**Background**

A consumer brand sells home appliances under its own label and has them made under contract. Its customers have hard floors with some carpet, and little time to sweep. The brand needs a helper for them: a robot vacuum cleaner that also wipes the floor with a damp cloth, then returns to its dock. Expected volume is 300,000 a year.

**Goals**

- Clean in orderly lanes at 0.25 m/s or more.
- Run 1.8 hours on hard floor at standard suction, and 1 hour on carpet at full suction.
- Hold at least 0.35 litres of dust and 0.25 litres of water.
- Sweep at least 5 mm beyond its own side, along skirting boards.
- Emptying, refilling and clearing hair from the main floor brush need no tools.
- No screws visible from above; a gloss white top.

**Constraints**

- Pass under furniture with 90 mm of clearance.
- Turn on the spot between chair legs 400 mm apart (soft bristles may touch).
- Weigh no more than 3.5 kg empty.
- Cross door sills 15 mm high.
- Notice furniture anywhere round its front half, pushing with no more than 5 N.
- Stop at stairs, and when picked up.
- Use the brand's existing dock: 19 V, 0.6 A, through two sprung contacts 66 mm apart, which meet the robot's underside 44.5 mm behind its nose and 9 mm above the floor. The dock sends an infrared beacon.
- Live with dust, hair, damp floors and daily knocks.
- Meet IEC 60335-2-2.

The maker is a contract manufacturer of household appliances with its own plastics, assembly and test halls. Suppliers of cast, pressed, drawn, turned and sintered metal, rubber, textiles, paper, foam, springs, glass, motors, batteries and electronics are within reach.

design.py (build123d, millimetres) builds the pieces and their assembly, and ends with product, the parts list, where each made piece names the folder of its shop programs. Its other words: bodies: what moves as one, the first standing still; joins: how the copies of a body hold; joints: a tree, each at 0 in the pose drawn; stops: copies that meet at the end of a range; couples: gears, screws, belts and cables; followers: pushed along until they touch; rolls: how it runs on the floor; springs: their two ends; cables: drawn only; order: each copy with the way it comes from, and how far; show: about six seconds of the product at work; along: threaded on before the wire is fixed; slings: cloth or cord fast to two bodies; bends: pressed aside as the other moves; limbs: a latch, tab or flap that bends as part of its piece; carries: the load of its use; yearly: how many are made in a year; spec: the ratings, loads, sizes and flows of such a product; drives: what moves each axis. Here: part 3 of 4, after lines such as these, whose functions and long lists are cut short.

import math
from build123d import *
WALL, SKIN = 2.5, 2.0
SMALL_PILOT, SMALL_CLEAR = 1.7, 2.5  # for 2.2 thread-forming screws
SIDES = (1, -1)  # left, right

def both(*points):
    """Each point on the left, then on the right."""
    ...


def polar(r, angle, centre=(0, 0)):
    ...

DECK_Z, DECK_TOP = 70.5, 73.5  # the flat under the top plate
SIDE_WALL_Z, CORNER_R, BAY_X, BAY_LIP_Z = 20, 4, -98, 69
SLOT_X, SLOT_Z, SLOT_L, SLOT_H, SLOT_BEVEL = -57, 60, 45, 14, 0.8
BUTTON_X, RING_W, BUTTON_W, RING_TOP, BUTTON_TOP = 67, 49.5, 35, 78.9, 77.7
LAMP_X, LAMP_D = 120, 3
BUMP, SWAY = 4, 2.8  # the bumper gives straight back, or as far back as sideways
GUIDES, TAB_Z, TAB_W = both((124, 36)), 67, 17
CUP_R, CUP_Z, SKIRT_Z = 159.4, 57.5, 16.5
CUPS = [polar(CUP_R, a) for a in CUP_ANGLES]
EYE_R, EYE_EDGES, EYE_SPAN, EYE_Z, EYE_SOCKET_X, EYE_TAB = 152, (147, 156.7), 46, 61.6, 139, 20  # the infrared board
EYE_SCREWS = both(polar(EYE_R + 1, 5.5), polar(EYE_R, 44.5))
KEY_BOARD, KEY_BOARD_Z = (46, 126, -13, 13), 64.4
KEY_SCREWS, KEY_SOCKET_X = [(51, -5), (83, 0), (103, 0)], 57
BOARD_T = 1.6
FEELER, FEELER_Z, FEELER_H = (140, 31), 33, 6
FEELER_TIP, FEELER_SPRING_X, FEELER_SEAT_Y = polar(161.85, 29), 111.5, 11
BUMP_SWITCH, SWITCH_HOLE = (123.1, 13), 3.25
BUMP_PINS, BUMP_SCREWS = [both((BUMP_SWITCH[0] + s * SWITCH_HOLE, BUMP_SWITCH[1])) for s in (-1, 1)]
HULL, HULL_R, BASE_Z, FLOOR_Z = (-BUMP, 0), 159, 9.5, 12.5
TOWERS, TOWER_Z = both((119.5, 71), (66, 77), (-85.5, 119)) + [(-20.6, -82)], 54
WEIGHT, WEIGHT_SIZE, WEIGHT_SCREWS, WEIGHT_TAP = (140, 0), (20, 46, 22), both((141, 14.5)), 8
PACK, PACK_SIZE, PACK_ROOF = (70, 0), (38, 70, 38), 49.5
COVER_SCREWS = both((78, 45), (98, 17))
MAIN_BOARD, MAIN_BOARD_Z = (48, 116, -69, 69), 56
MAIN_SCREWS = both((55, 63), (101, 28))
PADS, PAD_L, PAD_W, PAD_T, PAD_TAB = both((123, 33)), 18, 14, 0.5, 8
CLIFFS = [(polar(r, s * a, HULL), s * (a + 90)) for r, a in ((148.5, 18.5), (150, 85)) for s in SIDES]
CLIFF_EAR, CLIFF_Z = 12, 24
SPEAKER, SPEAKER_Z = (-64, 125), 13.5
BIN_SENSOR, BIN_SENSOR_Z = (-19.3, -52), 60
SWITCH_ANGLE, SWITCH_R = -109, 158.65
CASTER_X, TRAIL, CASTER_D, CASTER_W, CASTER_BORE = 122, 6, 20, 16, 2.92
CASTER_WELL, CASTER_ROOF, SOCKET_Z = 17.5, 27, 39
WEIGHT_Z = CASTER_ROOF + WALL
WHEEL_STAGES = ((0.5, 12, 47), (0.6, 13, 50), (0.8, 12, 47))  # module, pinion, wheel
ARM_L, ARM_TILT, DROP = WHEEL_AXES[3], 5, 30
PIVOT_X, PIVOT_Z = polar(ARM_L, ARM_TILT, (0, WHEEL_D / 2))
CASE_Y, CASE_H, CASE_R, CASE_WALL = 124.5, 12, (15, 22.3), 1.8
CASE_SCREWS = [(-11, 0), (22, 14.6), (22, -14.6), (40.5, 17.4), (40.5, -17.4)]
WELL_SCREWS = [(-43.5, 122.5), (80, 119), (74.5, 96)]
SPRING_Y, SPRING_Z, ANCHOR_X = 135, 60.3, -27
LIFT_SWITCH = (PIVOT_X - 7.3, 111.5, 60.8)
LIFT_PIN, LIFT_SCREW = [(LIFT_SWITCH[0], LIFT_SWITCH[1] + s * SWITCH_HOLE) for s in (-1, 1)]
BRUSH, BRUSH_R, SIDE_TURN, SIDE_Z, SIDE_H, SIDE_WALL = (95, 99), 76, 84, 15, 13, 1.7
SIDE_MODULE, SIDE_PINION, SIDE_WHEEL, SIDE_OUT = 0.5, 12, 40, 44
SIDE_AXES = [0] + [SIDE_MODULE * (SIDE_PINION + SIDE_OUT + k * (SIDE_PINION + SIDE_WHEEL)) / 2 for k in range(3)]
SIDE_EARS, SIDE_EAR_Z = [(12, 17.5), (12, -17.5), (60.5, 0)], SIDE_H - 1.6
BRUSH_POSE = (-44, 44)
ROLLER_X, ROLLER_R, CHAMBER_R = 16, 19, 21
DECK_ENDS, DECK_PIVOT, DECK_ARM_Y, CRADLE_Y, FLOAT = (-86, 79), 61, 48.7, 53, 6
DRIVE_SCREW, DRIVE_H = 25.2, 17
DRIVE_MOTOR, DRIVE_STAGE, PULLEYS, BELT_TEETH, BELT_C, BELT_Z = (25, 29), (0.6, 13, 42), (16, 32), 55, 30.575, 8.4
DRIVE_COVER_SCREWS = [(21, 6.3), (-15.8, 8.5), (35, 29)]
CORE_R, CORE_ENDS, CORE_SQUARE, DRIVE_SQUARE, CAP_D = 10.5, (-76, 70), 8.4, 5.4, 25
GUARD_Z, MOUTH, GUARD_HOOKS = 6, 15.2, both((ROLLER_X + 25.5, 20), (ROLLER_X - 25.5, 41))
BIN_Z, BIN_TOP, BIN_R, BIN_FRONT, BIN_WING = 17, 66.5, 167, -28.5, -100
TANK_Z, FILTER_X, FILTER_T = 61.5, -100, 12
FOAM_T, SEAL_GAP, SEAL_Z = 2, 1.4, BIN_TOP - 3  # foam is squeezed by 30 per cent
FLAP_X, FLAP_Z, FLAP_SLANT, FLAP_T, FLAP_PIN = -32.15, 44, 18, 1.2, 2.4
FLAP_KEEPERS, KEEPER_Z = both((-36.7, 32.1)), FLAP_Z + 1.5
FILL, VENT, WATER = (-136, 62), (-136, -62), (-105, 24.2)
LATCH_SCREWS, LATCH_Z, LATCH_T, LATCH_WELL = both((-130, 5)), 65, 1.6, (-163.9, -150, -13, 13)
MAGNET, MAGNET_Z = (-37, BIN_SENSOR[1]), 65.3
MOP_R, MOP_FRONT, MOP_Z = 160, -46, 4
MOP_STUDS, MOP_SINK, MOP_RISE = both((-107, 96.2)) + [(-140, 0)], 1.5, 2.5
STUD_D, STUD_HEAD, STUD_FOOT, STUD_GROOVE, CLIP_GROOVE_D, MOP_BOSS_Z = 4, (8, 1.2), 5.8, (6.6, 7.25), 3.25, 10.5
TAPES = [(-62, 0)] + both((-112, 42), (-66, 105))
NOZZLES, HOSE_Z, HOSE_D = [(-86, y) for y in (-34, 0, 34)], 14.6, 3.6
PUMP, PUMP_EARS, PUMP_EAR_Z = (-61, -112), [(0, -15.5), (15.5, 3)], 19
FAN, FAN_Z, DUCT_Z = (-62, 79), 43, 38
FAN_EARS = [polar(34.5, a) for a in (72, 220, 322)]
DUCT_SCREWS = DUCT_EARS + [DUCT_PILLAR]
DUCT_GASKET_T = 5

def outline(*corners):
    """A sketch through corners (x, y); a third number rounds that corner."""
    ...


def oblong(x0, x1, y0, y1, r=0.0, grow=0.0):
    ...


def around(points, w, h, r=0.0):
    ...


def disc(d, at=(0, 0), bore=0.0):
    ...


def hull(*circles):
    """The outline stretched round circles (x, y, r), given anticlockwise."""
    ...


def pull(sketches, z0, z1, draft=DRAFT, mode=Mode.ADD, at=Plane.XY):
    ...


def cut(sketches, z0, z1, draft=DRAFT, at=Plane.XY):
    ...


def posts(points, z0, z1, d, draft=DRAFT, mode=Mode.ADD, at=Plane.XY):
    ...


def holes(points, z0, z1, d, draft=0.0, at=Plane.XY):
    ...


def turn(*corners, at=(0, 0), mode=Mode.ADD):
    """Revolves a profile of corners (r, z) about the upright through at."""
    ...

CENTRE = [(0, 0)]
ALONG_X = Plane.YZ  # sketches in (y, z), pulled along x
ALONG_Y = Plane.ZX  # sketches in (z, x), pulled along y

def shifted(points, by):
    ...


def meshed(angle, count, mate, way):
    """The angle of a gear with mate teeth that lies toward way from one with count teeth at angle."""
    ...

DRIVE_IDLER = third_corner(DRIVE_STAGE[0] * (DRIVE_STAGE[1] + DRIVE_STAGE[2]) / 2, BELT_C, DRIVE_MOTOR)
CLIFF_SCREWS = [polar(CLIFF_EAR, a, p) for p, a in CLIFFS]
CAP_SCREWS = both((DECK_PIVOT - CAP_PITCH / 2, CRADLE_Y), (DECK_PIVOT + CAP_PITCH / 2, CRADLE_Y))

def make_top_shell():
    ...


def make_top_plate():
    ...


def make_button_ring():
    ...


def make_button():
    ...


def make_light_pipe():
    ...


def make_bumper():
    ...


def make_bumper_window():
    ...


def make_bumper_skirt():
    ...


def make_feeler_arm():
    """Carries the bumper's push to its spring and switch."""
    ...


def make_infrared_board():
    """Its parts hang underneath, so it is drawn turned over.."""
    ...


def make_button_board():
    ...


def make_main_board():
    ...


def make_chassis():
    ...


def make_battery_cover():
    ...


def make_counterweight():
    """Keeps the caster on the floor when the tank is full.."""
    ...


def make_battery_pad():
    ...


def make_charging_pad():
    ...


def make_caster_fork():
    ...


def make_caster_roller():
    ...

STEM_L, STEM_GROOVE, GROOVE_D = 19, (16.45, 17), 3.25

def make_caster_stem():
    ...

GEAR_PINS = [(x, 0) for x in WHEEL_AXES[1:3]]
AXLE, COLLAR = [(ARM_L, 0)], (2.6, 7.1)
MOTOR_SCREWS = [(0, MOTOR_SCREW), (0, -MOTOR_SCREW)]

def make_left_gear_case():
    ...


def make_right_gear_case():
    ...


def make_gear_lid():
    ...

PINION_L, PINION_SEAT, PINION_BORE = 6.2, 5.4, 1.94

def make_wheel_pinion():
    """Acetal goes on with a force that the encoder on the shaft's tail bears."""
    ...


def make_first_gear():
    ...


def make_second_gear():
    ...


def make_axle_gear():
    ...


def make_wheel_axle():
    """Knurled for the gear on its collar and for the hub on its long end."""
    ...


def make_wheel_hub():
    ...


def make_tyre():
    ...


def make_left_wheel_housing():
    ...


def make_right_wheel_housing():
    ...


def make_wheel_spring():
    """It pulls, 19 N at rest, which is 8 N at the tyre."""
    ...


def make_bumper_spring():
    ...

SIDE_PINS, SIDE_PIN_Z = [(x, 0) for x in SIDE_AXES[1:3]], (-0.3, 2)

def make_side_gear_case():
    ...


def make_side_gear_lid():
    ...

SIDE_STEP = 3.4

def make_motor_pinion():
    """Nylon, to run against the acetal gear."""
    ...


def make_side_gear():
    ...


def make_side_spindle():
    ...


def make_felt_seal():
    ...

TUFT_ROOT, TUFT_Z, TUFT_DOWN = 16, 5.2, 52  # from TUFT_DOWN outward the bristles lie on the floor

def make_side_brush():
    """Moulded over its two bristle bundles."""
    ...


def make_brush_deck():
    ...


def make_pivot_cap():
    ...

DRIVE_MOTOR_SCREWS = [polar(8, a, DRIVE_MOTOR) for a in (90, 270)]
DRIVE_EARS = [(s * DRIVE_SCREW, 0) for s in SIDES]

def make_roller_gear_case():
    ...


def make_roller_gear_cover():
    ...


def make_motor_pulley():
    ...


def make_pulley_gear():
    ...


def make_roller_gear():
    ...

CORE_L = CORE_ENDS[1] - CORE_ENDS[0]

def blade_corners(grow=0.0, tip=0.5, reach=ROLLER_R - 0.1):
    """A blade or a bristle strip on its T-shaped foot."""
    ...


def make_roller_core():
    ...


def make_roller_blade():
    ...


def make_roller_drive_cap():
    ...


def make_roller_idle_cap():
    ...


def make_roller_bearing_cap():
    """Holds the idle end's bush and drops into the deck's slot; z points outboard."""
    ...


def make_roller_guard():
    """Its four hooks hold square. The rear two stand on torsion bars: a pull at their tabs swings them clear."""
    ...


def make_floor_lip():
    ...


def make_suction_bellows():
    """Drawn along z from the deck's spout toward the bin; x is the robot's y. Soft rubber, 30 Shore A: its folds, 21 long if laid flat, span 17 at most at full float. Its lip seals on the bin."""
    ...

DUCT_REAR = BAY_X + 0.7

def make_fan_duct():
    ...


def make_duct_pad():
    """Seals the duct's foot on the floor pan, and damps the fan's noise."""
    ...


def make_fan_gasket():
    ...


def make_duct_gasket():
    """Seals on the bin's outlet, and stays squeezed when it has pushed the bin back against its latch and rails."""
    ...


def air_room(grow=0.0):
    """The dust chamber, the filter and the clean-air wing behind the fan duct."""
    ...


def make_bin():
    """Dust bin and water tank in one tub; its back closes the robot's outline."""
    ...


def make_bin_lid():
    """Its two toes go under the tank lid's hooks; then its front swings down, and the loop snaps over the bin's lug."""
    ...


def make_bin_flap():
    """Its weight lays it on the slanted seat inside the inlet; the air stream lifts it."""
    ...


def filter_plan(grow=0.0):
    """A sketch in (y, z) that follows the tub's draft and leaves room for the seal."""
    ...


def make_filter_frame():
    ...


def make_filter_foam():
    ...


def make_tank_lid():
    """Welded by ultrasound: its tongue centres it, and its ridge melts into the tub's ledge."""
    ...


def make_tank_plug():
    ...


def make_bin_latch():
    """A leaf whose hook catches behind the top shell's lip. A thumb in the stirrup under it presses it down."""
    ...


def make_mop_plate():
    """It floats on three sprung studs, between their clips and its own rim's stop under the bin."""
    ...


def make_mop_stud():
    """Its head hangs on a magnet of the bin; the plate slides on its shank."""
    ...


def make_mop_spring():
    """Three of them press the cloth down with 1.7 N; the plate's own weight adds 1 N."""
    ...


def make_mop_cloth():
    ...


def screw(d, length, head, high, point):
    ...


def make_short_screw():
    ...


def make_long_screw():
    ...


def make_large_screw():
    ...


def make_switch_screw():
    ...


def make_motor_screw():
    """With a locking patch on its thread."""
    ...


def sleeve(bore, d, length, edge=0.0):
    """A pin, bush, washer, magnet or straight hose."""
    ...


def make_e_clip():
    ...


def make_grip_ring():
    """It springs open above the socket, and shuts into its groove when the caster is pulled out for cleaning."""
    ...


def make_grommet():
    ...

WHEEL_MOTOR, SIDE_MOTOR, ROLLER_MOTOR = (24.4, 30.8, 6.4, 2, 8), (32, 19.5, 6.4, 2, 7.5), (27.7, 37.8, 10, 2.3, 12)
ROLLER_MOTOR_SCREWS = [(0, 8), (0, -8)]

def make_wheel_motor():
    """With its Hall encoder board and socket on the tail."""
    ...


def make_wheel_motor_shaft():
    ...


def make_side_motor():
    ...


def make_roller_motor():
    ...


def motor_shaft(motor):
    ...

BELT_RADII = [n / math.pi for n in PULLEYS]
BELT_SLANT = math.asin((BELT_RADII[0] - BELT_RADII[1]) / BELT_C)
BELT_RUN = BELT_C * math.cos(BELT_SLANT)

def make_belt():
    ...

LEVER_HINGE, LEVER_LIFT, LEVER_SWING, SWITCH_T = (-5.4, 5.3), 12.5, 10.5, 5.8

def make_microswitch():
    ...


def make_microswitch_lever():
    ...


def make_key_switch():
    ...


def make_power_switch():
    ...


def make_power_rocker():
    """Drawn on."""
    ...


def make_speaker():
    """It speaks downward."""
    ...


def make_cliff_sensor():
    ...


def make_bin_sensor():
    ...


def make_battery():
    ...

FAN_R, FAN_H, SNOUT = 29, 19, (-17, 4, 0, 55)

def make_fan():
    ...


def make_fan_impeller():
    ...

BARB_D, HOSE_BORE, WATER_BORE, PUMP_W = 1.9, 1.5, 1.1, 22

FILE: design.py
PORT_X = PUMP[0] - PUMP_W / 2


def make_pump():
    ports = [(WATER[0] - PUMP[1], z) for z in (WATER[1], HOSE_Z)]
    with BuildPart() as pump:
        pull(around(CENTRE, PUMP_W, PUMP_W, 2), FLOOR_Z + 0.2, 28, 0)
        posts(CENTRE, 28, 50, 20, 0)
        pull(around([(-5, 0), (5, 0)], 0.4, 2), 50, 52.5, 0)
        pull([hull((*p, 2.8), (p[0] / 2, p[1] / 2, 2.8)) for p in PUMP_EARS], PUMP_EAR_Z, PUMP_EAR_Z + SKIN, 0)
        posts(ports, -PUMP_W / 2, -PUMP_W / 2 - 5, BARB_D, 0, at=ALONG_X)
        holes(ports, -PUMP_W / 2 - 5, -6, WATER_BORE, at=ALONG_X)
        holes(PUMP_EARS, PUMP_EAR_Z, PUMP_EAR_Z + SKIN, SMALL_CLEAR)
        holes(CENTRE, 29, 50, 2.04)
    return pump.part


def make_spigot():
    """Through the bay's wall; its nose opens the tank's valve."""
    with BuildPart() as spigot:
        r = WATER_BORE / 2
        turn((r, -8), (1.2, -8), (1.5, -7), (1.5, -1), (3.5, -1), (3.5, 0), (2, 0), (2, 2.45), (2.3, 2.45), (1.8, 3.5), (BARB_D / 2, 3.5), (BARB_D / 2, 8.5), (r, 8.5))
    return spigot.part


def make_tank_valve():
    with BuildPart() as valve:
        turn((2.2, 1), (5, 1), (5, 0), (3.75, 0), (3.75, -2.7), (4.2, -2.7), (3.3, -4.8), (3.3, -11), (1.25, -11), (1.25, -0.6))
    return valve.part


def make_tank_vent():
    with BuildPart() as vent:
        turn((0.8, 1), (3.5, 1), (3.5, 0), (2.15, 0), (2.15, -2.1), (2.55, -2.1), (0.8, -7), (0.2, -7), (0.8, -3))
    return vent.part


def nozzle(ends):
    with BuildPart() as fitting:
        turn((0, 7), (1.2, 7), (1.8, BASE_Z - 0.05), (1.5, BASE_Z - 0.05), (1.5, FLOOR_Z), (2.2, FLOOR_Z), (2.2, HOSE_Z + 1.8), (0, HOSE_Z + 1.8))
        for s in ends:
            posts([(HOSE_Z, 0)], 0, s * 7, BARB_D, 0, at=ALONG_Y)
        holes([(HOSE_Z, 0)], -7, 7 if len(ends) == 2 else 0, WATER_BORE, at=ALONG_Y)
        holes(CENTRE, 7, HOSE_Z, 0.8)
    return fitting.part


HOSE_GAP = 2.5  # from a nozzle's middle to the hose's end


def make_feed_hose():
    x, y = NOZZLES[0]
    with BuildPart() as hose:
        with BuildLine(Plane.XY.offset(HOSE_Z)) as way:
            FilletPolyline((PORT_X - 0.3, WATER[0]), (x, WATER[0]), (x, y - HOSE_GAP), radius=8)
        with BuildSketch(Plane(way.line @ 0, z_dir=way.line % 0)):
            add(disc(HOSE_D, bore=HOSE_BORE))
        sweep(path=way.line)
    return hose.part


def make_bristle_tuft():
    with BuildPart() as tuft:
        for x, z, wide, high in ((24, TUFT_Z, 2.6, 2.6), (TUFT_DOWN, 0.7, 7, 1.3), (BRUSH_R, 0.7, 11, 1.2)):
            with BuildSketch(ALONG_X.offset(x)):
                with Locations((0, z)):
                    Ellipse(wide / 2, high / 2)
        loft(ruled=True)
        posts([(0, TUFT_Z)], TUFT_ROOT, 24, 2.6, 0, at=ALONG_X)
    return tuft.part


def make_bristle_strip():
    """Its tips reach 0.7 into the floor's pile."""
    with BuildPart() as bristles:
        pull(outline(*blade_corners(tip=1.3, reach=ROLLER_R + 0.7)), 0, CORE_L, 0)
        cut([oblong(CORE_R + 0.5, ROLLER_R + 1, k - 0.7, k + 0.7) for k in range(5, CORE_L, 8)], -2, 2, 0, Plane.XZ)
    return bristles.part


def make_pleated_filter():
    box = filter_plan(-1.66).bounding_box()
    count = 30
    pitch = (box.size.X - 3) / count
    with BuildPart() as pleats:
        pull(filter_plan(-1.66), -FILTER_T + 0.2, -4.5, 0)
        cut([outline((box.min.X + 1.7 + k * pitch, -FILTER_T), (box.min.X + 1.3 + (k + 1) * pitch, -FILTER_T), (box.min.X + 1.5 + (k + 0.5) * pitch, -5.5)) for k in range(count)], -box.min.Y - 1.5, -box.max.Y + 1.5, 0, Plane.XZ)
    return pleats.part


def foam_tape(plan, inner, width):
    """Wound once round plan(inner)."""
    with BuildPart() as band:
        pull(plan(inner + FOAM_T), 0, width, 0)
        cut(plan(inner), 0, width, 0)
    return band.part


def patch(sketch, t):
    with BuildPart() as sheet:
        pull(sketch, 0, t, 0)
    return sheet.part


# ---- Places

def frame(origin, x_dir, z_dir):
    return Plane(origin, x_dir, z_dir).location


def at(point, z=0.0, angle=0.0):
    return Pos(*point, z) * Rot(0, 0, angle)


OVER = Rot(180, 0, 0)
ARMS = [frame((PIVOT_X, s * CASE_Y, PIVOT_Z), (-math.cos(math.radians(ARM_TILT)), 0, -math.sin(math.radians(ARM_TILT))), (0, s, 0)) for s in SIDES]
SIDE_DRIVES = [at((BRUSH[0], s * BRUSH[1]), SIDE_Z, -s * SIDE_TURN) for s in SIDES]
BRUSHES = [at(p, 0, a) for p, a in zip(both(BRUSH), BRUSH_POSE)]
ROLLER = frame((ROLLER_X, 0, ROLLER_R), (-1, 0, 0), (0, 1, 0))
DRIVE = ROLLER * Pos(0, 0, DECK_ENDS[1])
BEARING_CAP = frame((ROLLER_X, CORE_ENDS[0] - 2.5, ROLLER_R), (-1, 0, 0), (0, -1, 0))
BUMP_SWITCHES = [at(BUMP_SWITCH, FEELER_Z + SWITCH_T, 180) * OVER, at(both(BUMP_SWITCH)[1], FEELER_Z, 180)]
LIFT_SWITCHES = [at(both(LIFT_SWITCH[:2])[0], LIFT_SWITCH[2] - SWITCH_T, -90), at(both(LIFT_SWITCH[:2])[1], LIFT_SWITCH[2], 90) * OVER]
OUTWARD = (*polar(1, SWITCH_ANGLE), 0)
POWER_SWITCH = frame((*polar(SWITCH_R, SWITCH_ANGLE, HULL), SLOT_Z), (*polar(1, SWITCH_ANGLE + 90), 0), OUTWARD)
FILTER = ALONG_X.offset(FILTER_X).location

STEM_Z = CASTER_ROOF - 4.5
SPIGOT_X = BAY_X + 0.42
FEELER_MID = FEELER_Z + FEELER_H / 2


def train(angle, stages):
    """The angle of each shaft of a row of gears along x, from the first one's; stages are (teeth, teeth of the next)."""
    angles = [angle]
    for count, mate in stages:
        angles.append(meshed(angles[-1], count, mate, 0))
    return angles


WHEEL_PHASES = train(0, [stage[1:] for stage in WHEEL_STAGES])
SIDE_STAGES = [(SIDE_OUT, SIDE_PINION), (SIDE_WHEEL, SIDE_PINION), (SIDE_WHEEL, SIDE_PINION)]
SIDE_PHASES = [train(pose + s * SIDE_TURN, SIDE_STAGES) for pose, s in zip(BRUSH_POSE, SIDES)]
BELT_WAY = math.degrees(math.atan2(DRIVE_IDLER[1] - DRIVE_MOTOR[1], DRIVE_IDLER[0] - DRIVE_MOTOR[0]))
PULLEY_PHASES = [BELT_WAY + 90 + math.degrees(along / r - BELT_SLANT) for along, r in zip((1, BELT_RUN - 1), BELT_RADII)]
ROLLER_PHASE = meshed(PULLEY_PHASES[1], *DRIVE_STAGE[1:], math.degrees(math.atan2(-DRIVE_IDLER[1], -DRIVE_IDLER[0])))
TURNED_ROLLER = ROLLER * Rot(0, 0, ROLLER_PHASE)


if __name__ == "__main__":
    short_screw, long_screw, large_screw, motor_screw = make_short_screw(), make_long_screw(), make_large_screw(), make_motor_screw()
    switch_screw, weight_screw, guide_washer = make_switch_screw(), screw(3, 8, 5.6, 2.4, 0.5), sleeve(4.3, 12, 1)
    mop_magnet, mop_stud, mop_spring, e_clip = sleeve(0, 6, 3, 0.2), make_mop_stud(), make_mop_spring(), make_e_clip()
    gear_pin, large_washer, small_washer, grommet = sleeve(0, 2, 12, 0.2), sleeve(3.2, 9, 0.8), sleeve(2.7, 6, 0.5), make_grommet()
    microswitch, lever, wheel_pinion, motor_pinion = make_microswitch(), make_microswitch_lever(), make_wheel_pinion(), make_motor_pinion()
    gear_lid, first_gear, second_gear, axle_gear, axle = make_gear_lid(), make_first_gear(), make_second_gear(), make_axle_gear(), make_wheel_axle()
    hub, tyre, wheel_motor, wheel_shaft, wheel_spring = make_wheel_hub(), make_tyre(), make_wheel_motor(), make_wheel_motor_shaft(), make_wheel_spring()
    inner_bush, outer_bush = sleeve(4, 8, 6, 0.2), sleeve(4, 8, 4, 0.2)
    side_case, side_lid, side_gear, spindle = make_side_gear_case(), make_side_gear_lid(), make_side_gear(), make_side_spindle()
    side_motor, side_shaft, felt, brush, tuft = make_side_motor(), motor_shaft(SIDE_MOTOR), make_felt_seal(), make_side_brush(), make_bristle_tuft()
    feeler, bumper_spring, pad, cliff, pivot_cap = make_feeler_arm(), make_bumper_spring(), make_charging_pad(), make_cliff_sensor(), make_pivot_cap()
    blade, bristles, tee, tape = make_roller_blade(), make_bristle_strip(), nozzle(SIDES), patch(oblong(-10, 10, -25, 25, 2), 1)
    link_hose = sleeve(HOSE_BORE, HOSE_D, NOZZLES[1][1] - NOZZLES[0][1] - 2 * HOSE_GAP)
    side_motors = [d * at((SIDE_AXES[3], 0), SIDE_H + SKIN) * OVER for d in SIDE_DRIVES]
    fan_ears = shifted(FAN_EARS, FAN)
    assembly = Compound(children=[
        make_chassis(),  # Chassis-1
        make_top_shell(),  # Top shell-1
        make_top_plate(),  # Top plate-1
        at((BUTTON_X, 0)) * make_button_ring(),  # Button ring-1
        at((BUTTON_X, 0)) * make_button(),  # Button-1
        at((LAMP_X, 0)) * make_light_pipe(),  # Light pipe-1
        *[at(p, TOWER_Z - WALL) * OVER * large_screw for p in TOWERS],  # Shell screw
        make_bumper(),  # Bumper-1
        make_bumper_window(),  # Bumper window-1
        make_bumper_skirt(),  # Bumper skirt-1
        *[at(p, CUP_Z - 2) * OVER * long_screw for p in CUPS],  # Skirt screw
        *[at(p, TAB_Z + 2.3) * guide_washer for p in GUIDES],  # Guide washer
        *[at(p, TAB_Z + 3.3) * large_screw for p in GUIDES],  # Guide screw
        *[at(p, FEELER_MID) * way * feeler for p, way in zip(both(FEELER), (Rot(), OVER))],  # Feeler arm
        *[at(p, FEELER_Z + FEELER_H + 0.3) * large_washer for p in both(FEELER)],  # Feeler washer
        *[at(p, FEELER_Z + FEELER_H + 1.1) * large_screw for p in both(FEELER)],  # Feeler screw
        *[frame((FEELER_SPRING_X, s * FEELER_SEAT_Y, FEELER_MID), (1, 0, 0), (0, s, 0)) * bumper_spring for s in SIDES],  # Bumper spring
        *[place * microswitch for place in BUMP_SWITCHES],  # Bump switch
        *[place * lever for place in BUMP_SWITCHES],  # Bump switch lever
        *[at(p, FEELER_Z + SWITCH_T) * switch_screw for p in BUMP_SCREWS],  # Bump switch screw
        Pos(0, 0, MAIN_BOARD_Z) * make_main_board(),  # Main board-1
        *[at(p, MAIN_BOARD_Z + BOARD_T) * large_screw for p in MAIN_SCREWS],  # Main board screw
        Pos(0, 0, KEY_BOARD_Z) * make_button_board(),  # Button board-1
        *[at(p, KEY_BOARD_Z) * OVER * short_screw for p in KEY_SCREWS],  # Button board screw
        at((BUTTON_X, 0), KEY_BOARD_Z + BOARD_T) * make_key_switch(),  # Key switch-1
        at((BUTTON_X, 0), KEY_BOARD_Z + BOARD_T + 2.7) * sleeve(0, 3.5, 2.3, 0.15),  # Key switch plunger-1
        Pos(0, 0, EYE_Z) * OVER * make_infrared_board(),  # Infrared board-1
        *[at(p, EYE_Z - BOARD_T) * OVER * short_screw for p in EYE_SCREWS],  # Infrared board screw
        at(PACK, BASE_Z + 0.5) * make_battery(),  # Battery-1
        at(PACK, PACK_ROOF - 2) * make_battery_pad(),  # Battery pad-1
        make_battery_cover(),  # Battery cover-1
        *[at(p, BASE_Z + 0.2) * OVER * short_screw for p in COVER_SCREWS],  # Battery cover screw
        at(WEIGHT, WEIGHT_Z) * make_counterweight(),  # Counterweight-1
        *[at(p, WEIGHT_Z - WALL) * OVER * weight_screw for p in WEIGHT_SCREWS],  # Counterweight screw
        *[at(p, BASE_Z - PAD_T) * pad for p in PADS],  # Charging pad
        *[at(p, 0, a) * cliff for p, a in CLIFFS],  # Cliff sensor
        *[at(p, CLIFF_Z + SKIN) * short_screw for p in CLIFF_SCREWS],  # Cliff sensor screw
        at(BIN_SENSOR, BIN_SENSOR_Z) * make_bin_sensor(),  # Bin sensor-1
        at(BIN_SENSOR, BIN_SENSOR_Z + 3) * large_screw,  # Bin sensor screw-1
        at(SPEAKER, SPEAKER_Z) * make_speaker(),  # Speaker-1
        POWER_SWITCH * make_power_switch(),  # Power switch-1
        POWER_SWITCH * make_power_rocker(),  # Power rocker-1
        at((CASTER_X, 0)) * make_caster_fork(),  # Caster fork-1
        at((CASTER_X, 0), STEM_Z) * make_caster_stem(),  # Caster stem-1
        at((CASTER_X, 0), STEM_Z + STEM_GROOVE[0] + 0.25) * make_grip_ring(),  # Caster clip-1
        frame((CASTER_X - TRAIL, 0, CASTER_D / 2), (1, 0, 0), (0, 1, 0)) * make_caster_roller(),  # Caster roller-1
        frame((CASTER_X - TRAIL, -11, CASTER_D / 2), (1, 0, 0), (0, 1, 0)) * sleeve(0, 3, 22, 0.3),  # Caster axle-1
        ARMS[0] * make_left_gear_case(),  # Left gear case-1
        ARMS[1] * make_right_gear_case(),  # Right gear case-1
        *[arm * gear_lid for arm in ARMS],  # Gear lid
        *[arm * at(p, CASE_H + SKIN) * long_screw for arm in ARMS for p in CASE_SCREWS],  # Gear lid screw
        *[arm * wheel_motor for arm in ARMS],  # Wheel motor
        *[arm * wheel_shaft for arm in ARMS],  # Wheel motor shaft
        *[arm * at(p, SKIN) * motor_screw for arm in ARMS for p in MOTOR_SCREWS],  # Wheel motor screw
        *[arm * Pos(0, 0, WHEEL_MOTOR[4] - PINION_SEAT) * wheel_pinion for arm in ARMS],  # Wheel pinion
        *[arm * at(p, 1) * gear_pin for arm in ARMS for p in GEAR_PINS],  # Gear pin
        *[arm * at(GEAR_PINS[0], 0, WHEEL_PHASES[1]) * first_gear for arm in ARMS],  # First gear
        *[arm * at(GEAR_PINS[1], 0, WHEEL_PHASES[2]) * second_gear for arm in ARMS],  # Second gear
        *[arm * at(AXLE[0], 0, WHEEL_PHASES[3]) * axle_gear for arm in ARMS],  # Axle gear
        *[arm * at(AXLE[0]) * axle for arm in ARMS],  # Wheel axle
        *[arm * at(AXLE[0], SKIN - 6) * inner_bush for arm in ARMS],  # Inner axle bush
        *[arm * at(AXLE[0], 8.4) * outer_bush for arm in ARMS],  # Outer axle bush
        *[arm * at(AXLE[0]) * hub for arm in ARMS],  # Wheel hub
        *[arm * at(AXLE[0]) * tyre for arm in ARMS],  # Tyre
        make_left_wheel_housing(),  # Left wheel housing-1
        make_right_wheel_housing(),  # Right wheel housing-1
        *[at(p, PIVOT_Z + WALL) * large_screw for p in both(*WELL_SCREWS)],  # Housing screw
        *[frame((ANCHOR_X + 3, s * SPRING_Y, SPRING_Z), (0, 1, 0), (1, 0, 0)) * wheel_spring for s in SIDES],  # Wheel spring
        *[place * microswitch for place in LIFT_SWITCHES],  # Lift switch
        *[place * lever for place in LIFT_SWITCHES],  # Lift switch lever
        *[at(p, LIFT_SWITCH[2] - SWITCH_T) * OVER * switch_screw for p in both(LIFT_SCREW)],  # Lift switch screw
        *[d * side_case for d in SIDE_DRIVES],  # Side gear case
        *[d * side_lid for d in SIDE_DRIVES],  # Side gear lid
        *[d * at(p, SIDE_H + SKIN) * large_screw for d in SIDE_DRIVES for p in SIDE_EARS],  # Side drive screw
        *[m * side_motor for m in side_motors],  # Side motor
        *[m * side_shaft for m in side_motors],  # Side motor shaft
        *[m * at(p, SKIN) * motor_screw for m in side_motors for p in MOTOR_SCREWS],  # Side motor screw
        *[d * at((SIDE_AXES[3], 0), SIDE_H + SKIN - SIDE_MOTOR[4] + PINION_SEAT, a[3]) * OVER * motor_pinion for d, a in zip(SIDE_DRIVES, SIDE_PHASES)],  # Motor pinion
        *[d * at(p, z) * gear_pin for d in SIDE_DRIVES for p, z in zip(SIDE_PINS, SIDE_PIN_Z)],  # Side gear pin
        *[d * at(p, 2.3 + k * SIDE_STEP, a[k + 1]) * side_gear for d, a in zip(SIDE_DRIVES, SIDE_PHASES) for k, p in enumerate(SIDE_PINS)],  # Side gear
        *[d * Rot(0, 0, a[0]) * spindle for d, a in zip(SIDE_DRIVES, SIDE_PHASES)],  # Side spindle
        *[b * Pos(0, 0, 11) * felt for b in BRUSHES],  # Felt seal
        *[b * brush for b in BRUSHES],  # Side brush
        *[b * Rot(0, 0, a) * tuft for b in BRUSHES for a in (0, 180)],  # Bristle tuft
        *[b * Pos(0, 0, 4.8) * OVER * short_screw for b in BRUSHES],  # Side brush screw
        make_brush_deck(),  # Brush deck-1
        *[at(p, ROLLER_R) * pivot_cap for p in both((DECK_PIVOT, CRADLE_Y))],  # Pivot cap
        *[at(p, ROLLER_R + SKIN) * short_screw for p in CAP_SCREWS],  # Pivot cap screw
        DRIVE * make_roller_gear_case(),  # Roller gear case-1
        *[DRIVE * at(p, SKIN) * large_screw for p in DRIVE_EARS],  # Roller case screw
        DRIVE * make_roller_gear_cover(),  # Roller gear cover-1
        *[DRIVE * at(p, DRIVE_H + SKIN) * long_screw for p in DRIVE_COVER_SCREWS],  # Roller cover screw
        DRIVE * at(DRIVE_MOTOR) * make_roller_motor(),  # Roller motor-1
        DRIVE * at(DRIVE_MOTOR) * motor_shaft(ROLLER_MOTOR),  # Roller motor shaft-1
        *[DRIVE * at(p, SKIN) * motor_screw for p in DRIVE_MOTOR_SCREWS],  # Roller motor screw
        DRIVE * at(DRIVE_MOTOR, 0, PULLEY_PHASES[0]) * make_motor_pulley(),  # Motor pulley-1
        DRIVE * at(DRIVE_MOTOR, BELT_Z, BELT_WAY) * make_belt(),  # Belt-1
        DRIVE * at(DRIVE_IDLER, 1.95) * sleeve(0, 2, 16, 0.2),  # Pulley pin-1
        DRIVE * at(DRIVE_IDLER, 0, PULLEY_PHASES[1]) * make_pulley_gear(),  # Pulley gear-1
        DRIVE * Pos(0, 0, -3.5) * sleeve(8, 12, 6, 0.2),  # Roller drive bush-1
        DRIVE * Rot(0, 0, ROLLER_PHASE) * make_roller_gear(),  # Roller gear-1
        TURNED_ROLLER * Pos(0, 0, CORE_ENDS[0]) * make_roller_core(),  # Roller core-1
        *[TURNED_ROLLER * at((0, 0), CORE_ENDS[0], a) * blade for a in (0, 180)],  # Roller blade
        *[TURNED_ROLLER * at((0, 0), CORE_ENDS[0], a) * bristles for a in (90, 270)],  # Bristle strip
        TURNED_ROLLER * Pos(0, 0, CORE_ENDS[1]) * make_roller_drive_cap(),  # Roller drive cap-1
        TURNED_ROLLER * Pos(0, 0, CORE_ENDS[0]) * OVER * make_roller_idle_cap(),  # Roller idle cap-1
        ROLLER * Pos(0, 0, CORE_ENDS[0] - 9) * sleeve(0, 3, 16, 0.3),  # Roller pin-1
        BEARING_CAP * make_roller_bearing_cap(),  # Roller bearing cap-1
        BEARING_CAP * sleeve(3.06, 6, 6, 0.2),  # Roller idle bush-1
        make_roller_guard(),  # Roller guard-1
        frame((ROLLER_X - MOUTH, CORE_ENDS[1], GUARD_Z - WALL), (1, 0, 0), (0, -1, 0)) * make_floor_lip(),  # Floor lip-1
        ALONG_X.location * make_suction_bellows(),  # Suction bellows-1
        Pos(0, 0, FLOOR_Z) * make_duct_pad(),  # Duct pad-1
        make_fan_duct(),  # Fan duct-1
        *[at(p, DUCT_Z + SKIN) * large_screw for p in DUCT_SCREWS],  # Duct screw
        ALONG_X.offset(DUCT_REAR + 0.1 - DUCT_GASKET_T).location * make_duct_gasket(),  # Duct gasket-1
        at(FAN, DUCT_Z + SKIN) * make_fan_gasket(),  # Fan gasket-1
        at(FAN, FAN_Z) * make_fan(),  # Fan-1
        at(FAN, FAN_Z) * make_fan_impeller(),  # Fan impeller-1
        *[at(p, FAN_Z) * grommet for p in fan_ears],  # Fan grommet
        *[at(p, FAN_Z + 3) * small_washer for p in fan_ears],  # Fan washer
        *[at(p, FAN_Z + 3.5) * short_screw for p in fan_ears],  # Fan screw
        at(PUMP) * make_pump(),  # Pump-1
        at(PUMP, 29.1) * sleeve(0, 2, 21.5, 0.2),  # Pump shaft-1
        *[at(p, PUMP_EAR_Z + SKIN) * short_screw for p in shifted(PUMP_EARS, PUMP)],  # Pump screw
        frame((SPIGOT_X, *WATER), (0, 1, 0), (1, 0, 0)) * make_spigot(),  # Spigot-1
        frame((SPIGOT_X + 3.8, *WATER), (0, 1, 0), (1, 0, 0)) * sleeve(HOSE_BORE, HOSE_D, PORT_X - SPIGOT_X - 4.1),  # Inlet hose-1
        make_feed_hose(),  # Feed hose-1
        *[frame((x, y + HOSE_GAP, HOSE_Z), (1, 0, 0), (0, 1, 0)) * link_hose for x, y in NOZZLES[:2]],  # Link hose
        *[at(p) * tee for p in NOZZLES[:2]],  # Nozzle tee
        at(NOZZLES[2]) * nozzle([-1]),  # Nozzle elbow-1
        make_bin(),  # Bin-1
        make_bin_lid(),  # Bin lid-1
        Pos(0, 0, SEAL_Z) * foam_tape(air_room, -SEAL_GAP, BIN_TOP - SEAL_Z),  # Lid seal-1
        frame((MAGNET[0], MAGNET[1] - 5, MAGNET_Z), (1, 0, 0), (0, 1, 0)) * sleeve(0, 6, 10, 0.2),  # Bin magnet-1
        Pos(FLAP_X, 0, FLAP_Z) * Rot(0, FLAP_SLANT, 0) * make_bin_flap(),  # Bin flap-1
        *[at(p, KEEPER_Z) * large_washer for p in FLAP_KEEPERS],  # Flap washer
        *[at(p, KEEPER_Z + 0.8) * large_screw for p in FLAP_KEEPERS],  # Flap screw
        FILTER * make_filter_frame(),  # Filter frame-1
        FILTER * Pos(0, 0, -4.5) * make_filter_foam(),  # Filter foam-1
        FILTER * make_pleated_filter(),  # Pleated filter-1
        FILTER * patch(filter_plan(-2.6), 0.3),  # Filter mesh-1
        FILTER * Pos(0, 0, -7) * foam_tape(filter_plan, -0.1, 6),  # Filter seal-1
        make_tank_lid(),  # Tank lid-1
        at(FILL, TANK_Z + SKIN) * make_tank_plug(),  # Tank plug-1
        at(VENT, TANK_Z + SKIN) * make_tank_vent(),  # Tank vent-1
        frame((BIN_WING - 0.45, *WATER), (0, 1, 0), (1, 0, 0)) * make_tank_valve(),  # Tank valve-1
        make_bin_latch(),  # Bin latch-1
        *[at(p, LATCH_Z + LATCH_T - 0.05) * short_screw for p in LATCH_SCREWS],  # Latch screw
        make_mop_plate(),  # Mop plate-1
        *[at(p, BIN_Z + STUD_HEAD[1]) * mop_magnet for p in MOP_STUDS],  # Mop magnet
        *[at(p) * mop_stud for p in MOP_STUDS],  # Mop stud
        *[at(p, MOP_BOSS_Z) * mop_spring for p in MOP_STUDS],  # Mop spring
        *[at(p, STUD_GROOVE[1] - 0.6) * e_clip for p in MOP_STUDS],  # Mop clip
        *[at(p, MOP_Z - 1) * tape for p in TAPES],  # Mop tape
        make_mop_cloth(),  # Mop cloth-1
    ])


# ---- The product

WHITE, BLACK, GREY, SMOKE = "#f4f3ef gloss plastic", "#1c1c1e plastic", "#55575c plastic", "#2a2326 gloss plastic"
POM, NYLON = "acetal (POM)", "PA6-GF30"
MADE = {  # name: material, finish
    "Chassis": ("ABS", BLACK), "Top shell": ("ABS", WHITE), "Top plate": ("ABS", WHITE), "Button ring": ("ABS", "#e07a80 plastic"), "Button": ("PC", WHITE), "Light pipe": ("PC", "clear"),
    "Bumper": ("ABS", WHITE), "Bumper window": ("PC", "#140d0e gloss plastic"), "Bumper skirt": ("ABS", BLACK), "Feeler arm": (POM, BLACK), "Bumper spring": ("stainless steel 304", "stainless steel"),
    "Main board": ("FR4", "green"), "Button board": ("FR4", "green"), "Infrared board": ("FR4", "green"),
    "Battery cover": ("ABS", BLACK), "Battery pad": ("foam", "black foam"), "Charging pad": ("steel DC01", "nickel"), "Counterweight": ("mild steel S235", "zinc steel"),
    "Caster fork": ("PA6", BLACK), "Caster stem": ("cold-heading steel C10C", "zinc steel"), "Caster roller": (POM, GREY),
    "Left gear case": (NYLON, GREY), "Right gear case": (NYLON, GREY), "Gear lid": (NYLON, GREY), "Motor pinion": ("PA6", "white plastic"), "Wheel pinion": (POM, "white plastic"),
    "First gear": ("PA6", "white plastic"), "Second gear": (POM, "white plastic"), "Axle gear": ("PA6", "white plastic"), "Wheel axle": ("stainless steel 304", "stainless steel"),
    "Wheel hub": ("ABS", GREY), "Tyre": ("TPE", "black rubber"), "Left wheel housing": ("ABS", BLACK), "Right wheel housing": ("ABS", BLACK), "Wheel spring": ("spring steel", "steel"),
    "Side gear case": (POM, GREY), "Side gear lid": (POM, GREY), "Side gear": (POM, "white plastic"), "Side spindle": ("PA6", "white plastic"), "Felt seal": ("felt", "grey felt"), "Side brush": ("TPE", "black rubber"),
    "Brush deck": ("ABS", BLACK), "Pivot cap": (POM, BLACK), "Roller gear case": (NYLON, GREY), "Roller gear cover": (POM, GREY), "Motor pulley": (POM, "white plastic"), "Pulley gear": (POM, "white plastic"),
    "Roller gear": ("PA6", "white plastic"), "Roller core": ("PP", GREY), "Roller blade": ("TPE", "#3d6fb0 rubber"), "Roller drive cap": (POM, GREY), "Roller idle cap": (POM, GREY), "Roller bearing cap": (POM, GREY),
    "Roller guard": ("ABS", GREY), "Floor lip": ("rubber EPDM", "black rubber"), "Suction bellows": ("rubber EPDM", "black rubber"),
    "Fan duct": ("ABS", BLACK), "Fan gasket": ("foam", "black foam"), "Duct gasket": ("foam", "black foam"), "Duct pad": ("foam", "black foam"),
    "Bin": ("ABS", SMOKE), "Bin lid": ("ABS", SMOKE), "Bin flap": ("PP", GREY), "Bin latch": (POM, GREY), "Filter frame": ("ABS", GREY), "Filter foam": ("foam", "black foam"),
    "Tank lid": ("ABS", SMOKE), "Tank plug": ("silicone", "#3d6fb0 rubber"), "Mop plate": ("ABS", BLACK), "Mop cloth": ("fabric", "#4a4e55 fabric"),
    "Mop stud": ("cold-heading steel C10C", "nickel"), "Mop spring": ("stainless steel 304", "stainless steel"),
}
STANDARD = {
    "TAPPING 2x10": ["Bump switch screw", "Lift switch screw"],
    "TAPPING 2.2x6.5": ["Button board screw", "Infrared board screw", "Battery cover screw", "Cliff sensor screw", "Side brush screw", "Pivot cap screw", "Fan screw", "Pump screw", "Latch screw"],
    "TAPPING 2.2x9.5": ["Skirt screw", "Gear lid screw", "Roller cover screw"],
    "TAPPING 2.9x9.5": ["Shell screw", "Guide screw", "Feeler screw", "Main board screw", "Bin sensor screw", "Housing screw", "Side drive screw", "Roller case screw", "Duct screw", "Flap screw"],
    "ISO7045 M2.5x5": ["Wheel motor screw", "Side motor screw", "Roller motor screw"], "ISO7045 M3x8": ["Counterweight screw"],
    "ISO2338 2x12": ["Gear pin", "Side gear pin"], "ISO2338 2x16": ["Pulley pin"], "ISO2338 3x16": ["Roller pin"],
    "ISO7089 M2.5": ["Fan washer"], "DIN6799 3.2": ["Mop clip"], "MAGNET 6x10": ["Bin magnet"], "MAGNET 6x3": ["Mop magnet"],
}


def unit(bought, material, finish, grams, **more):
    return {"bought": bought, "material": material, "finish": finish, "grams": grams, **more}


def tapped(points):
    return [{"male": False, "d": 2.5, "pitch": 0.45, "from": [x, y, 0], "to": [x, y, -4]} for x, y in points]


def bush(size, grams):
    return unit("sintered bronze bush " + size, "sintered bronze", "bronze", grams)


WHEEL_UNIT = "brushed DC motor 370, 12 V, 5600 rpm, 2.5 mNm rated, 18 mNm stall, with Hall encoder and suppression capacitors"
SIDE_UNIT = "brushed DC motor RF-500, 12 V, 6500 rpm, 1.3 mNm rated, 6.5 mNm stall, with suppression capacitors"
ROLLER_UNIT = "brushed DC motor 385, 12 V, 9500 rpm, 8 mNm rated, 50 mNm stall, with suppression capacitors"
FAN_UNIT = "brushless fan motor 14.4 V 12 W, 15000 rpm, with impeller, volute, driver, PWM input and tachometer"
PUMP_UNIT = "diaphragm water pump 5 V 1 W with brushed DC motor and suppression capacitor"
SWITCH_UNIT = "lever microswitch D2F type, 12.8 x 5.8, 3 A"
KEY_UNIT = "SMD tact switch PTS645 type, 6 x 6, 5 high, 1.6 N"
ROCKER_UNIT = "rectangular rocker switch 15 x 10.5, cut-out 13.5 x 8.5, 1-pole, 3 A"
HOSE = dict(bought="silicone hose 1.5 x 3.6", material="silicone", finish="translucent white rubber", flexible=True)
WASHER = unit("large or penny washer ISO7093 M3, 9 x 0.8, zinc steel", "mild steel", "zinc steel", 0.35)
UNITS = {
    "Wheel motor": unit(WHEEL_UNIT, "steel", "zinc steel", 56, threads=tapped(MOTOR_SCREWS)), "Wheel motor shaft": unit(WHEEL_UNIT, "steel", "steel", 3),
    "Side motor": unit(SIDE_UNIT, "steel", "zinc steel", 45, threads=tapped(MOTOR_SCREWS)), "Side motor shaft": unit(SIDE_UNIT, "steel", "steel", 0.7),
    "Roller motor": unit(ROLLER_UNIT, "steel", "zinc steel", 75, threads=tapped(ROLLER_MOTOR_SCREWS)), "Roller motor shaft": unit(ROLLER_UNIT, "steel", "steel", 1.6),
    "Fan": unit(FAN_UNIT, "PBT-GF30", BLACK, 125), "Fan impeller": unit(FAN_UNIT, "PBT-GF30", GREY, 20),
    "Pump": unit(PUMP_UNIT, "POM", "white plastic", 38), "Pump shaft": unit(PUMP_UNIT, "steel", "steel", 0.5),
    "Bump switch": unit(SWITCH_UNIT, "pbt", BLACK, 0.5), "Bump switch lever": unit(SWITCH_UNIT, "stainless steel 301", "stainless steel", 0.1),
    "Lift switch": unit(SWITCH_UNIT, "pbt", BLACK, 0.5), "Lift switch lever": unit(SWITCH_UNIT, "stainless steel 301", "stainless steel", 0.1),
    "Key switch": unit(KEY_UNIT, "pa6", BLACK, 0.25), "Key switch plunger": unit(KEY_UNIT, "pom", GREY, 0.03),
    "Power switch": unit(ROCKER_UNIT, "pa66", BLACK, 1.4), "Power rocker": unit(ROCKER_UNIT, "pa66", BLACK, 0.5),
    "Battery": unit("lithium-ion battery pack 14.4 V 3.5 Ah, four 18650 cells, with thermistor and a protection board for 5 A lasting and 10 A peak", "PVC", "#2b5fb8 plastic", 210),
    "Cliff sensor": unit("infrared reflective cliff sensor, 3.3 V, in its housing", "PC", BLACK, 2),
    "Bin sensor": unit("reed switch in a flat housing with a screw hole", "ABS", BLACK, 1),
    "Speaker": unit("voice speaker, 20 across, 8 ohm, 0.5 W", "zinc steel", "zinc steel", 2.5),
    "Belt": unit("timing belt GT2, round-tooth 2 mm, 6 wide, endless, 110 long, 55 teeth", "rubber", "black rubber", 0.9, flexible=True),
    "Inner axle bush": bush("4 x 8 x 6", 1.5), "Outer axle bush": bush("4 x 8 x 4", 1), "Roller drive bush": bush("8 x 12 x 6", 2.5), "Roller idle bush": bush("3 x 6 x 6, bore sized to 3.06", 0.85),
    "Caster clip": unit("round wire grip ring for a 4 mm caster stem, 0.4 spring wire", "spring steel", "steel", 0.012, flexible=True),
    "Caster axle": unit("stainless pin 3 x 22, knurled at one end", "stainless steel 304", "stainless steel", 1.2),
    "Lid seal": unit("self-adhesive EPDM foam tape 3 x 2", "foam", "black foam", 0.4), "Filter seal": unit("self-adhesive EPDM foam tape 6 x 2", "foam", "black foam", 0.6),
    "Guide washer": unit("large or penny washer ISO7093 M4, 12 x 1, zinc steel", "mild steel", "zinc steel", 0.8), "Feeler washer": WASHER, "Flap washer": WASHER,
    "Fan grommet": unit("rubber grommet for a 6 mm hole, 6 x 4, 1.5 mm panel", "rubber", "black rubber", 0.23, flexible=True),
    "Bristle tuft": unit("nylon bristle bundle, 0.2 filaments, 60 long", "PA6", BLACK, 0.3, flexible=True),
    "Bristle strip": unit("nylon strip brush on a T foot, 14 high", "PA6", BLACK, 4),
    "Spigot": unit("bulkhead hose barb for 1.5 mm hose", "PP", "white plastic", 0.2),
    "Nozzle tee": unit("barbed drip tee for 1.5 mm hose", "PP", "white plastic", 0.15), "Nozzle elbow": unit("barbed drip elbow for 1.5 mm hose", "PP", "white plastic", 0.15),
    "Inlet hose": HOSE, "Feed hose": HOSE, "Link hose": HOSE,
    "Tank valve": unit("self-closing tank outlet valve with 120 mesh screen", "silicone", "white rubber", 0.5),
    "Tank vent": unit("duckbill vent valve 4 mm", "silicone", "white rubber", 0.1),
    "Pleated filter": unit("pleated filter pack E11, 124 x 38 x 7", "paper", "white paper", 7),
    "Filter mesh": unit("polyester filter mesh", "fabric", "white fabric", 0.4),
    "Mop tape": unit("hook-and-loop tape 20 wide, both halves", "fabric", "black fabric", 0.6),
}
PIECES = {name: {"folder": name.lower().replace(" ", "_"), "material": material, "finish": finish} for name, (material, finish) in MADE.items()}
PIECES["Charging pad"]["set"] = True
PIECES["Suction bellows"]["flexible"] = True
PIECES |= {name: {"bought": size} for size, names in STANDARD.items() for name in names} | UNITS

X, Y, UP, DOWN, AFT = [1, 0, 0], [0, 1, 0], [0, 0, 1], [0, 0, -1], [-1, 0, 0]
INBOARD = [0, -1, 0]


def some(name, count, batch=1):
    """The names of a batch of copies: the left side's are the first batch, the right side's the second."""
    return [f"{name}-{(batch - 1) * count + k + 1}" for k in range(count)]


def one(names, number=1):
    return [f"{name}-{number}" for name in names.split(", ")]


def spot(place, x=0.0, y=0.0, z=0.0):
    return [round(v, 3) for v in (place * Pos(x, y, z)).position]


def way(place, x=0.0, y=0.0, z=1.0):
    return [round(a - b, 3) for a, b in zip(spot(place, x, y, z), spot(place))]


def hinge(name, on, point, axis, **more):
    """Each joint moves the body of its own name."""
    return {"name": name, "type": "hinge", "on": on, "moves": name, "at": list(point), "axis": axis, **more}


def slide(name, on, point, axis, travel, **more):
    return hinge(name, on, point, axis, range=[0, travel], **more) | {"type": "slide"}


def mesh(follows, drive, ratio, copy, mate):
    return {"follows": follows, "drive": drive, "ratio": -ratio, "between": [copy, mate]}


def put(copies, source=None, travel=30, **more):
    step = {"put": [copies] if isinstance(copies, str) else copies, **more}
    return step | {"from": source, "travel": travel} if source else step


def group(name, *steps):
    return {"group": name, "steps": list(steps)}


def drive(joint, motor, shaft, ratio, efficiency, rated, stall, rpm):
    """The motor's torques are in N m, its speed is that under load."""
    return {"joint": joint, "by": [motor, shaft], "rated": round(rated * ratio * efficiency, 4), "peak": round(stall * ratio * efficiency, 4), "speed": round(6 * rpm / ratio)}


WHEEL_RATIO = math.prod(wheel / small for _, small, wheel in WHEEL_STAGES)
SIDE_RATIO = math.prod(wheel / small for wheel, small in SIDE_STAGES)
ROLLER_RATIO = DRIVE_STAGE[2] / DRIVE_STAGE[1] * PULLEYS[1] / PULLEYS[0]
LATCH_SWING = 4.5

bodies = {
    "frame": ["Chassis-1"],
    "bumper": one("Bumper, Bumper window, Bumper skirt, Infrared board") + some("Skirt screw", 6) + some("Infrared board screw", 4),
    "button": one("Button, Key switch plunger"), "rocker": ["Power rocker-1"],
    "caster": one("Caster fork, Caster stem, Caster clip, Caster axle"), "caster roller": ["Caster roller-1"],
    "deck": one("Brush deck, Roller gear case, Roller gear cover, Roller motor, Belt, Pulley pin, Roller drive bush, Roller bearing cap, Roller idle bush, Roller guard, Floor lip")
    + some("Roller case screw", 2) + some("Roller cover screw", 3) + some("Roller motor screw", 2),
    "roller": one("Roller gear, Roller core, Roller drive cap, Roller idle cap, Roller pin") + some("Roller blade", 2) + some("Bristle strip", 2),
    "pulley gear": ["Pulley gear-1"], "roller rotor": one("Roller motor shaft, Motor pulley"), "fan": ["Fan impeller-1"], "pump": ["Pump shaft-1"],
    "bin": one("Bin, Bin lid, Lid seal, Bin magnet, Filter frame, Filter seal, Filter foam, Pleated filter, Filter mesh, Tank lid, Tank plug, Tank vent, Tank valve, Bin latch")
    + some("Latch screw", 2) + some("Flap washer", 2) + some("Flap screw", 2) + some("Mop magnet", 3) + some("Mop stud", 3) + some("Mop clip", 3) + some("Mop spring", 3),
    "flap": ["Bin flap-1"], "mop": one("Mop plate, Mop cloth") + some("Mop tape", 5),
}
joints = [
    slide("bumper", "frame", (*GUIDES[0], TAB_Z + 1), AFT, BUMP),  # a knock from the side takes it along the slots' slanted flanks instead
    slide("button", "frame", (BUTTON_X, 0, DECK_Z), DOWN, 0.25),
    hinge("rocker", "frame", spot(POWER_SWITCH, z=0.75), way(POWER_SWITCH, 0, -1, 0), range=[0, 22], holds_by=one("Power switch, Power rocker")),
    hinge("caster", "frame", (CASTER_X, 0, CASTER_ROOF + 5), UP),
    hinge("caster roller", "caster", (CASTER_X - TRAIL, 0, CASTER_D / 2), Y),
    hinge("deck", "frame", (DECK_PIVOT, 0, ROLLER_R), Y, range=[0, FLOAT]),
    hinge("roller", "deck", spot(ROLLER), Y),
    hinge("pulley gear", "deck", spot(DRIVE, *DRIVE_IDLER, BELT_Z), Y),
    hinge("roller rotor", "deck", spot(DRIVE, *DRIVE_MOTOR), Y),
    hinge("fan", "frame", (*FAN, FAN_Z + FAN_H), UP),
    hinge("pump", "frame", (*PUMP, 40), UP),
    slide("bin", "frame", (BAY_X, 0, BIN_Z), AFT, 145, comes_out=True, after={"latch": LATCH_SWING}, holds_by=one("Bin latch, Top shell")),
    hinge("flap", "bin", (FLAP_X, 0, FLAP_Z), Y, range=[0, 70], holds_by="load"),
    slide("mop", "bin", (*MOP_STUDS[2], MOP_BOSS_Z - 1), UP, MOP_RISE, lifted=True) | {"range": [-MOP_SINK, MOP_RISE]},
]

joins = [
    ["Top plate-1", "Top shell-1", "snap"], ["Key switch-1", "Button board-1", "solder"], ["Battery pad-1", "Chassis-1", "glue"], ["Speaker-1", "Chassis-1", "glue"], ["Power switch-1", "Chassis-1", "snap"],
    ["Caster stem-1", "Caster fork-1", "press"], ["Caster axle-1", "Caster fork-1", "press"], ["Caster clip-1", "Caster stem-1", "snap"],
    ["Roller drive bush-1", "Roller gear case-1", "press"], ["Pulley pin-1", "Roller gear case-1", "press"], ["Motor pulley-1", "Roller motor shaft-1", "press"], ["Roller idle bush-1", "Roller bearing cap-1", "press"],
    ["Roller drive cap-1", "Roller core-1", "press"], ["Roller idle cap-1", "Roller core-1", "press"], ["Roller pin-1", "Roller idle cap-1", "press"],
    ["Roller guard-1", "Brush deck-1", "snap"], ["Floor lip-1", "Roller guard-1", "glue"], ["Suction bellows-1", "Chassis-1", "snap"], ["Suction bellows-1", "Brush deck-1", "glue"],
    ["Duct gasket-1", "Fan duct-1", "glue"], ["Fan gasket-1", "Fan duct-1", "glue"], ["Duct pad-1", "Chassis-1", "glue"],
    *[[name, "Chassis-1", "snap"] for name in some("Nozzle tee", 2) + one("Nozzle elbow, Spigot")],
    *[[hose, fitting, "press"] for hose, ends in (("Inlet hose-1", one("Spigot, Pump")), ("Feed hose-1", one("Pump, Nozzle tee")), ("Link hose-1", some("Nozzle tee", 2)), ("Link hose-2", ["Nozzle tee-2", "Nozzle elbow-1"])) for fitting in ends],
    *[[name, "Fan-1", "snap"] for name in some("Fan grommet", 3)],
    ["Lid seal-1", "Bin lid-1", "glue"], ["Bin lid-1", "Bin-1", "snap"],
    ["Filter seal-1", "Filter frame-1", "glue"], ["Bin magnet-1", "Bin lid-1", "glue"], ["Pleated filter-1", "Filter frame-1", "glue"], ["Filter mesh-1", "Filter frame-1", "glue"],
    ["Tank lid-1", "Bin-1", "weld"], ["Tank plug-1", "Tank lid-1", "snap"], ["Tank vent-1", "Tank lid-1", "snap"], ["Tank valve-1", "Bin-1", "snap"],
    *[join for magnet, stud, clip in zip(*[some(name, 3) for name in ("Mop magnet", "Mop stud", "Mop clip")]) for join in ([magnet, "Bin-1", "glue"], [magnet, stud, "magnet"], [clip, stud, "snap"])],
    *[join for tape in some("Mop tape", 5) for join in ([tape, "Mop plate-1", "glue"], ["Mop cloth-1", tape, "sew"])],  # the tape's two halves part by hand
]
stops = [
    {"joint": "bumper", "at": 0, "between": one("Bumper, Top shell")}, {"joint": "bumper", "at": BUMP, "between": one("Bumper, Top shell")},
    {"joint": "button", "at": 0.25, "between": one("Key switch plunger, Key switch")},
    {"joint": "deck", "at": 0, "between": one("Brush deck, Chassis")}, {"joint": "deck", "at": FLOAT, "between": one("Brush deck, Top shell")},
    {"joint": "bin", "at": 0, "between": one("Bin, Chassis")}, {"joint": "flap", "at": 0, "between": one("Bin flap, Bin")},
    {"joint": "mop", "at": -MOP_SINK, "between": one("Mop plate, Mop clip")}, {"joint": "mop", "at": MOP_RISE, "between": one("Mop plate, Bin")},
]
couples = [
    mesh("pulley gear", "roller", DRIVE_STAGE[2] / DRIVE_STAGE[1], "Pulley gear-1", "Roller gear-1"),
    {"follows": "roller rotor", "drive": "pulley gear", "between": one("Motor pulley, Pulley gear"), "belt": "Belt-1"},
]
drives = [
    drive("roller", "Roller motor-1", "Roller motor shaft-1", ROLLER_RATIO, 0.85, 0.008, 0.034, 8000),
    drive("fan", "Fan-1", "Fan impeller-1", 1, 1, 0.005, 0.012, 15000),
    drive("pump", "Pump-1", "Pump shaft-1", 1, 1, 0.0008, 0.003, 3000),
]
springs = [{"copy": spring, "from": ["mop", [*p, MOP_BOSS_Z]], "to": ["bin", [*p, BIN_Z]]} for spring, p in zip(some("Mop spring", 3), MOP_STUDS)]
followers, modules = [], {}
